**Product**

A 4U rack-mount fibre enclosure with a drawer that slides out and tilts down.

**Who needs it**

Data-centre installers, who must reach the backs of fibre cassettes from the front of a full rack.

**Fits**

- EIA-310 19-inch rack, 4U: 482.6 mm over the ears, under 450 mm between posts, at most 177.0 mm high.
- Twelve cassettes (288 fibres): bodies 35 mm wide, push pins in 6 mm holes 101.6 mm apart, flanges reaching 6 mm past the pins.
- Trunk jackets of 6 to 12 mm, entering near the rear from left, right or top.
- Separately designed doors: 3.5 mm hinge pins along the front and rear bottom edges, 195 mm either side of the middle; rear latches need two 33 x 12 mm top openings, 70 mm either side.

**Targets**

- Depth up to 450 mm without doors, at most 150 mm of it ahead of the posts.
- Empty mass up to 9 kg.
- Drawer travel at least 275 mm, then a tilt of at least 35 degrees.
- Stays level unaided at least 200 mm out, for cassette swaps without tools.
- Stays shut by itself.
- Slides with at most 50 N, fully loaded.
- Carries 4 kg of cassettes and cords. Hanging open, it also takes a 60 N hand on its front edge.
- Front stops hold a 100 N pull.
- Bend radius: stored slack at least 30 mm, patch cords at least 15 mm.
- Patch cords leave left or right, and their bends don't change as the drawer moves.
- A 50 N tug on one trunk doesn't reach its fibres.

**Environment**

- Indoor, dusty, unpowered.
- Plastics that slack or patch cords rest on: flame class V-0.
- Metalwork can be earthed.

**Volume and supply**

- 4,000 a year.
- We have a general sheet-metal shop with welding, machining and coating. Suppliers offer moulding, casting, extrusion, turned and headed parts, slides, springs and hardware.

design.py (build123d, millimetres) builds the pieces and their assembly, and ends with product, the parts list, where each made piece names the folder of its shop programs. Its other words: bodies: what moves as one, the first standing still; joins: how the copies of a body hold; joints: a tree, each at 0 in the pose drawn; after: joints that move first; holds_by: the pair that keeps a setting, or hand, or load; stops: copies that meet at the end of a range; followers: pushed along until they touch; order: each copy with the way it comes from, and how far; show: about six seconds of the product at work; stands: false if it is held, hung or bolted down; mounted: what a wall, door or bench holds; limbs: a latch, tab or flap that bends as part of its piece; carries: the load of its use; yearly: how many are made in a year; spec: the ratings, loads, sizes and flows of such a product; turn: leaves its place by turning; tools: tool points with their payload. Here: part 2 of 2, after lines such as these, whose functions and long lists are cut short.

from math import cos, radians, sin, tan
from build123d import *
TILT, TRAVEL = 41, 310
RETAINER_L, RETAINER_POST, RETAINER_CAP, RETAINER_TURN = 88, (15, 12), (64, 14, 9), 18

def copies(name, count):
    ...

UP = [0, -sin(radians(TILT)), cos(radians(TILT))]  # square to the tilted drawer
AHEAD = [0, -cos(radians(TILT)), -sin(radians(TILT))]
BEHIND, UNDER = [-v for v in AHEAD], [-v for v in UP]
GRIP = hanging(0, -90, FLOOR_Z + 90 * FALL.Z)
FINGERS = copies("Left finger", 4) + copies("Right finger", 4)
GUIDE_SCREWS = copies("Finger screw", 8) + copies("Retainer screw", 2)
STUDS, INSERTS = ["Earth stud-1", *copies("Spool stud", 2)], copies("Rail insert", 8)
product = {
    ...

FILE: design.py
    "order": [
        {"group": "left rail", "steps": [{"put": ["Left rail-1"]}, {"put": INSERTS[:4], "from": [-1, 0, 0], "travel": 10}]},
        {"group": "right rail", "steps": [{"put": ["Right rail-1"]}, {"put": INSERTS[4:], "from": [1, 0, 0], "travel": 10}]},
        {"group": "drawer", "steps": [
            {"put": ["Drawer plate-1"]},
            {"put": copies("Pivot arm", 2), "from": UNDER, "travel": 20},
            {"put": ["Cassette frame-1"], "from": BEHIND, "travel": 30},
            {"put": ["Pivot pin-1"], "from": [-1, 0, 0], "travel": 15},
            {"put": ["Pivot pin-2"], "from": [1, 0, 0], "travel": 15},
            {"put": ["Earth stud-1"], "from": AHEAD, "travel": 20},
            {"put": ["Earth nut-1"], "from": BEHIND, "travel": 20},
            {"put": copies("Spool stud", 2), "from": UNDER, "travel": 20},
            {"put": copies("Spool", 2), "from": UP, "travel": 50},
            {"put": copies("Spool nut", 2), "from": UP, "travel": 50},
            {"put": ["Trough-1"], "from": AHEAD, "travel": 40},
            {"put": FINGERS + copies("Retainer", 2), "from": AHEAD, "travel": 110},
            {"put": GUIDE_SCREWS, "from": AHEAD, "travel": 110},
            {"put": copies("Retainer washer", 2), "from": BEHIND, "travel": 20},
            {"put": copies("Retainer nut", 2), "from": BEHIND, "travel": 20},
            {"put": copies("Shelf screw", 5), "from": UNDER, "travel": 20},
            {"put": ["@left rail"], "from": [-1, 0, 0], "travel": 40},
            {"put": ["@right rail"], "from": [1, 0, 0], "travel": 40},
        ]},
        {"put": ["Pan-1"]},
        {"put": ["@drawer"], "from": [0, 0, 1], "travel": 250},
        {"put": ["Cover-1"], "from": [0, 0, 1], "travel": 40},
        {"put": copies("Rail washer", 8)[:4], "from": [-1, 0, 0], "travel": 20},
        {"put": copies("Rail screw", 8)[:4], "from": [-1, 0, 0], "travel": 20},
        {"put": copies("Rail washer", 8)[4:], "from": [1, 0, 0], "travel": 20},
        {"put": copies("Rail screw", 8)[4:], "from": [1, 0, 0], "travel": 20},
        {"put": copies("Grommet", 2), "from": [0, 1, 0], "travel": 80},
        {"put": copies("Clamp saddle", 2), "from": [-1, 0, 0], "travel": 20},
        {"put": copies("Saddle screw", 2), "from": [-1, 0, 0], "travel": 30},
        {"put": copies("Saddle nut", 2), "from": [1, 0, 0], "travel": 20},
        {"put": copies("Clamp cap", 2), "from": [-1, 0, 0], "travel": 20},
        {"put": copies("Cap screw", 4), "from": [-1, 0, 0], "travel": 30},
    ],
    "show": [
        {"move": {"drawer.turn": -TILT}, "seconds": 1},
        {"move": {"drawer.slide": TRAVEL}, "seconds": 1.6},
        {"move": {"left retainer": -RETAINER_TURN, "right retainer": RETAINER_TURN}, "seconds": 0.4},
        {"move": {"left retainer": 0, "right retainer": 0}, "seconds": 0.4},
        {"move": {"drawer.slide": 0}, "seconds": 1.6},
        {"move": {"drawer.turn": 0}, "seconds": 1},
    ],
    "carries": [{"on": ["Cassette frame-1", "Drawer plate-1"], "newtons": 40}],  # twelve cassettes with their cords
    "stands": False,
    "mounted": ["Cover-1"],
    "spec": {
        "mates": [["Cover-1", "rack 19 4U"]],
        "swap": {"pull": [0, -1, 0], "grip": "Cover-1", "tools": True},  # by its ears, once the rack screws and the cable clamps are off
        "loads": [{"on": "Drawer plate-1", "newtons": 100, "way": AHEAD},  # a pull against the front stops
                  {"on": "Trough-1", "newtons": 60, "way": UNDER, "at": GRIP}],  # a hand that leans on the hanging drawer
        "grams": 7900,
        "rated_kg": 4,  # the drawer's load
    },
}
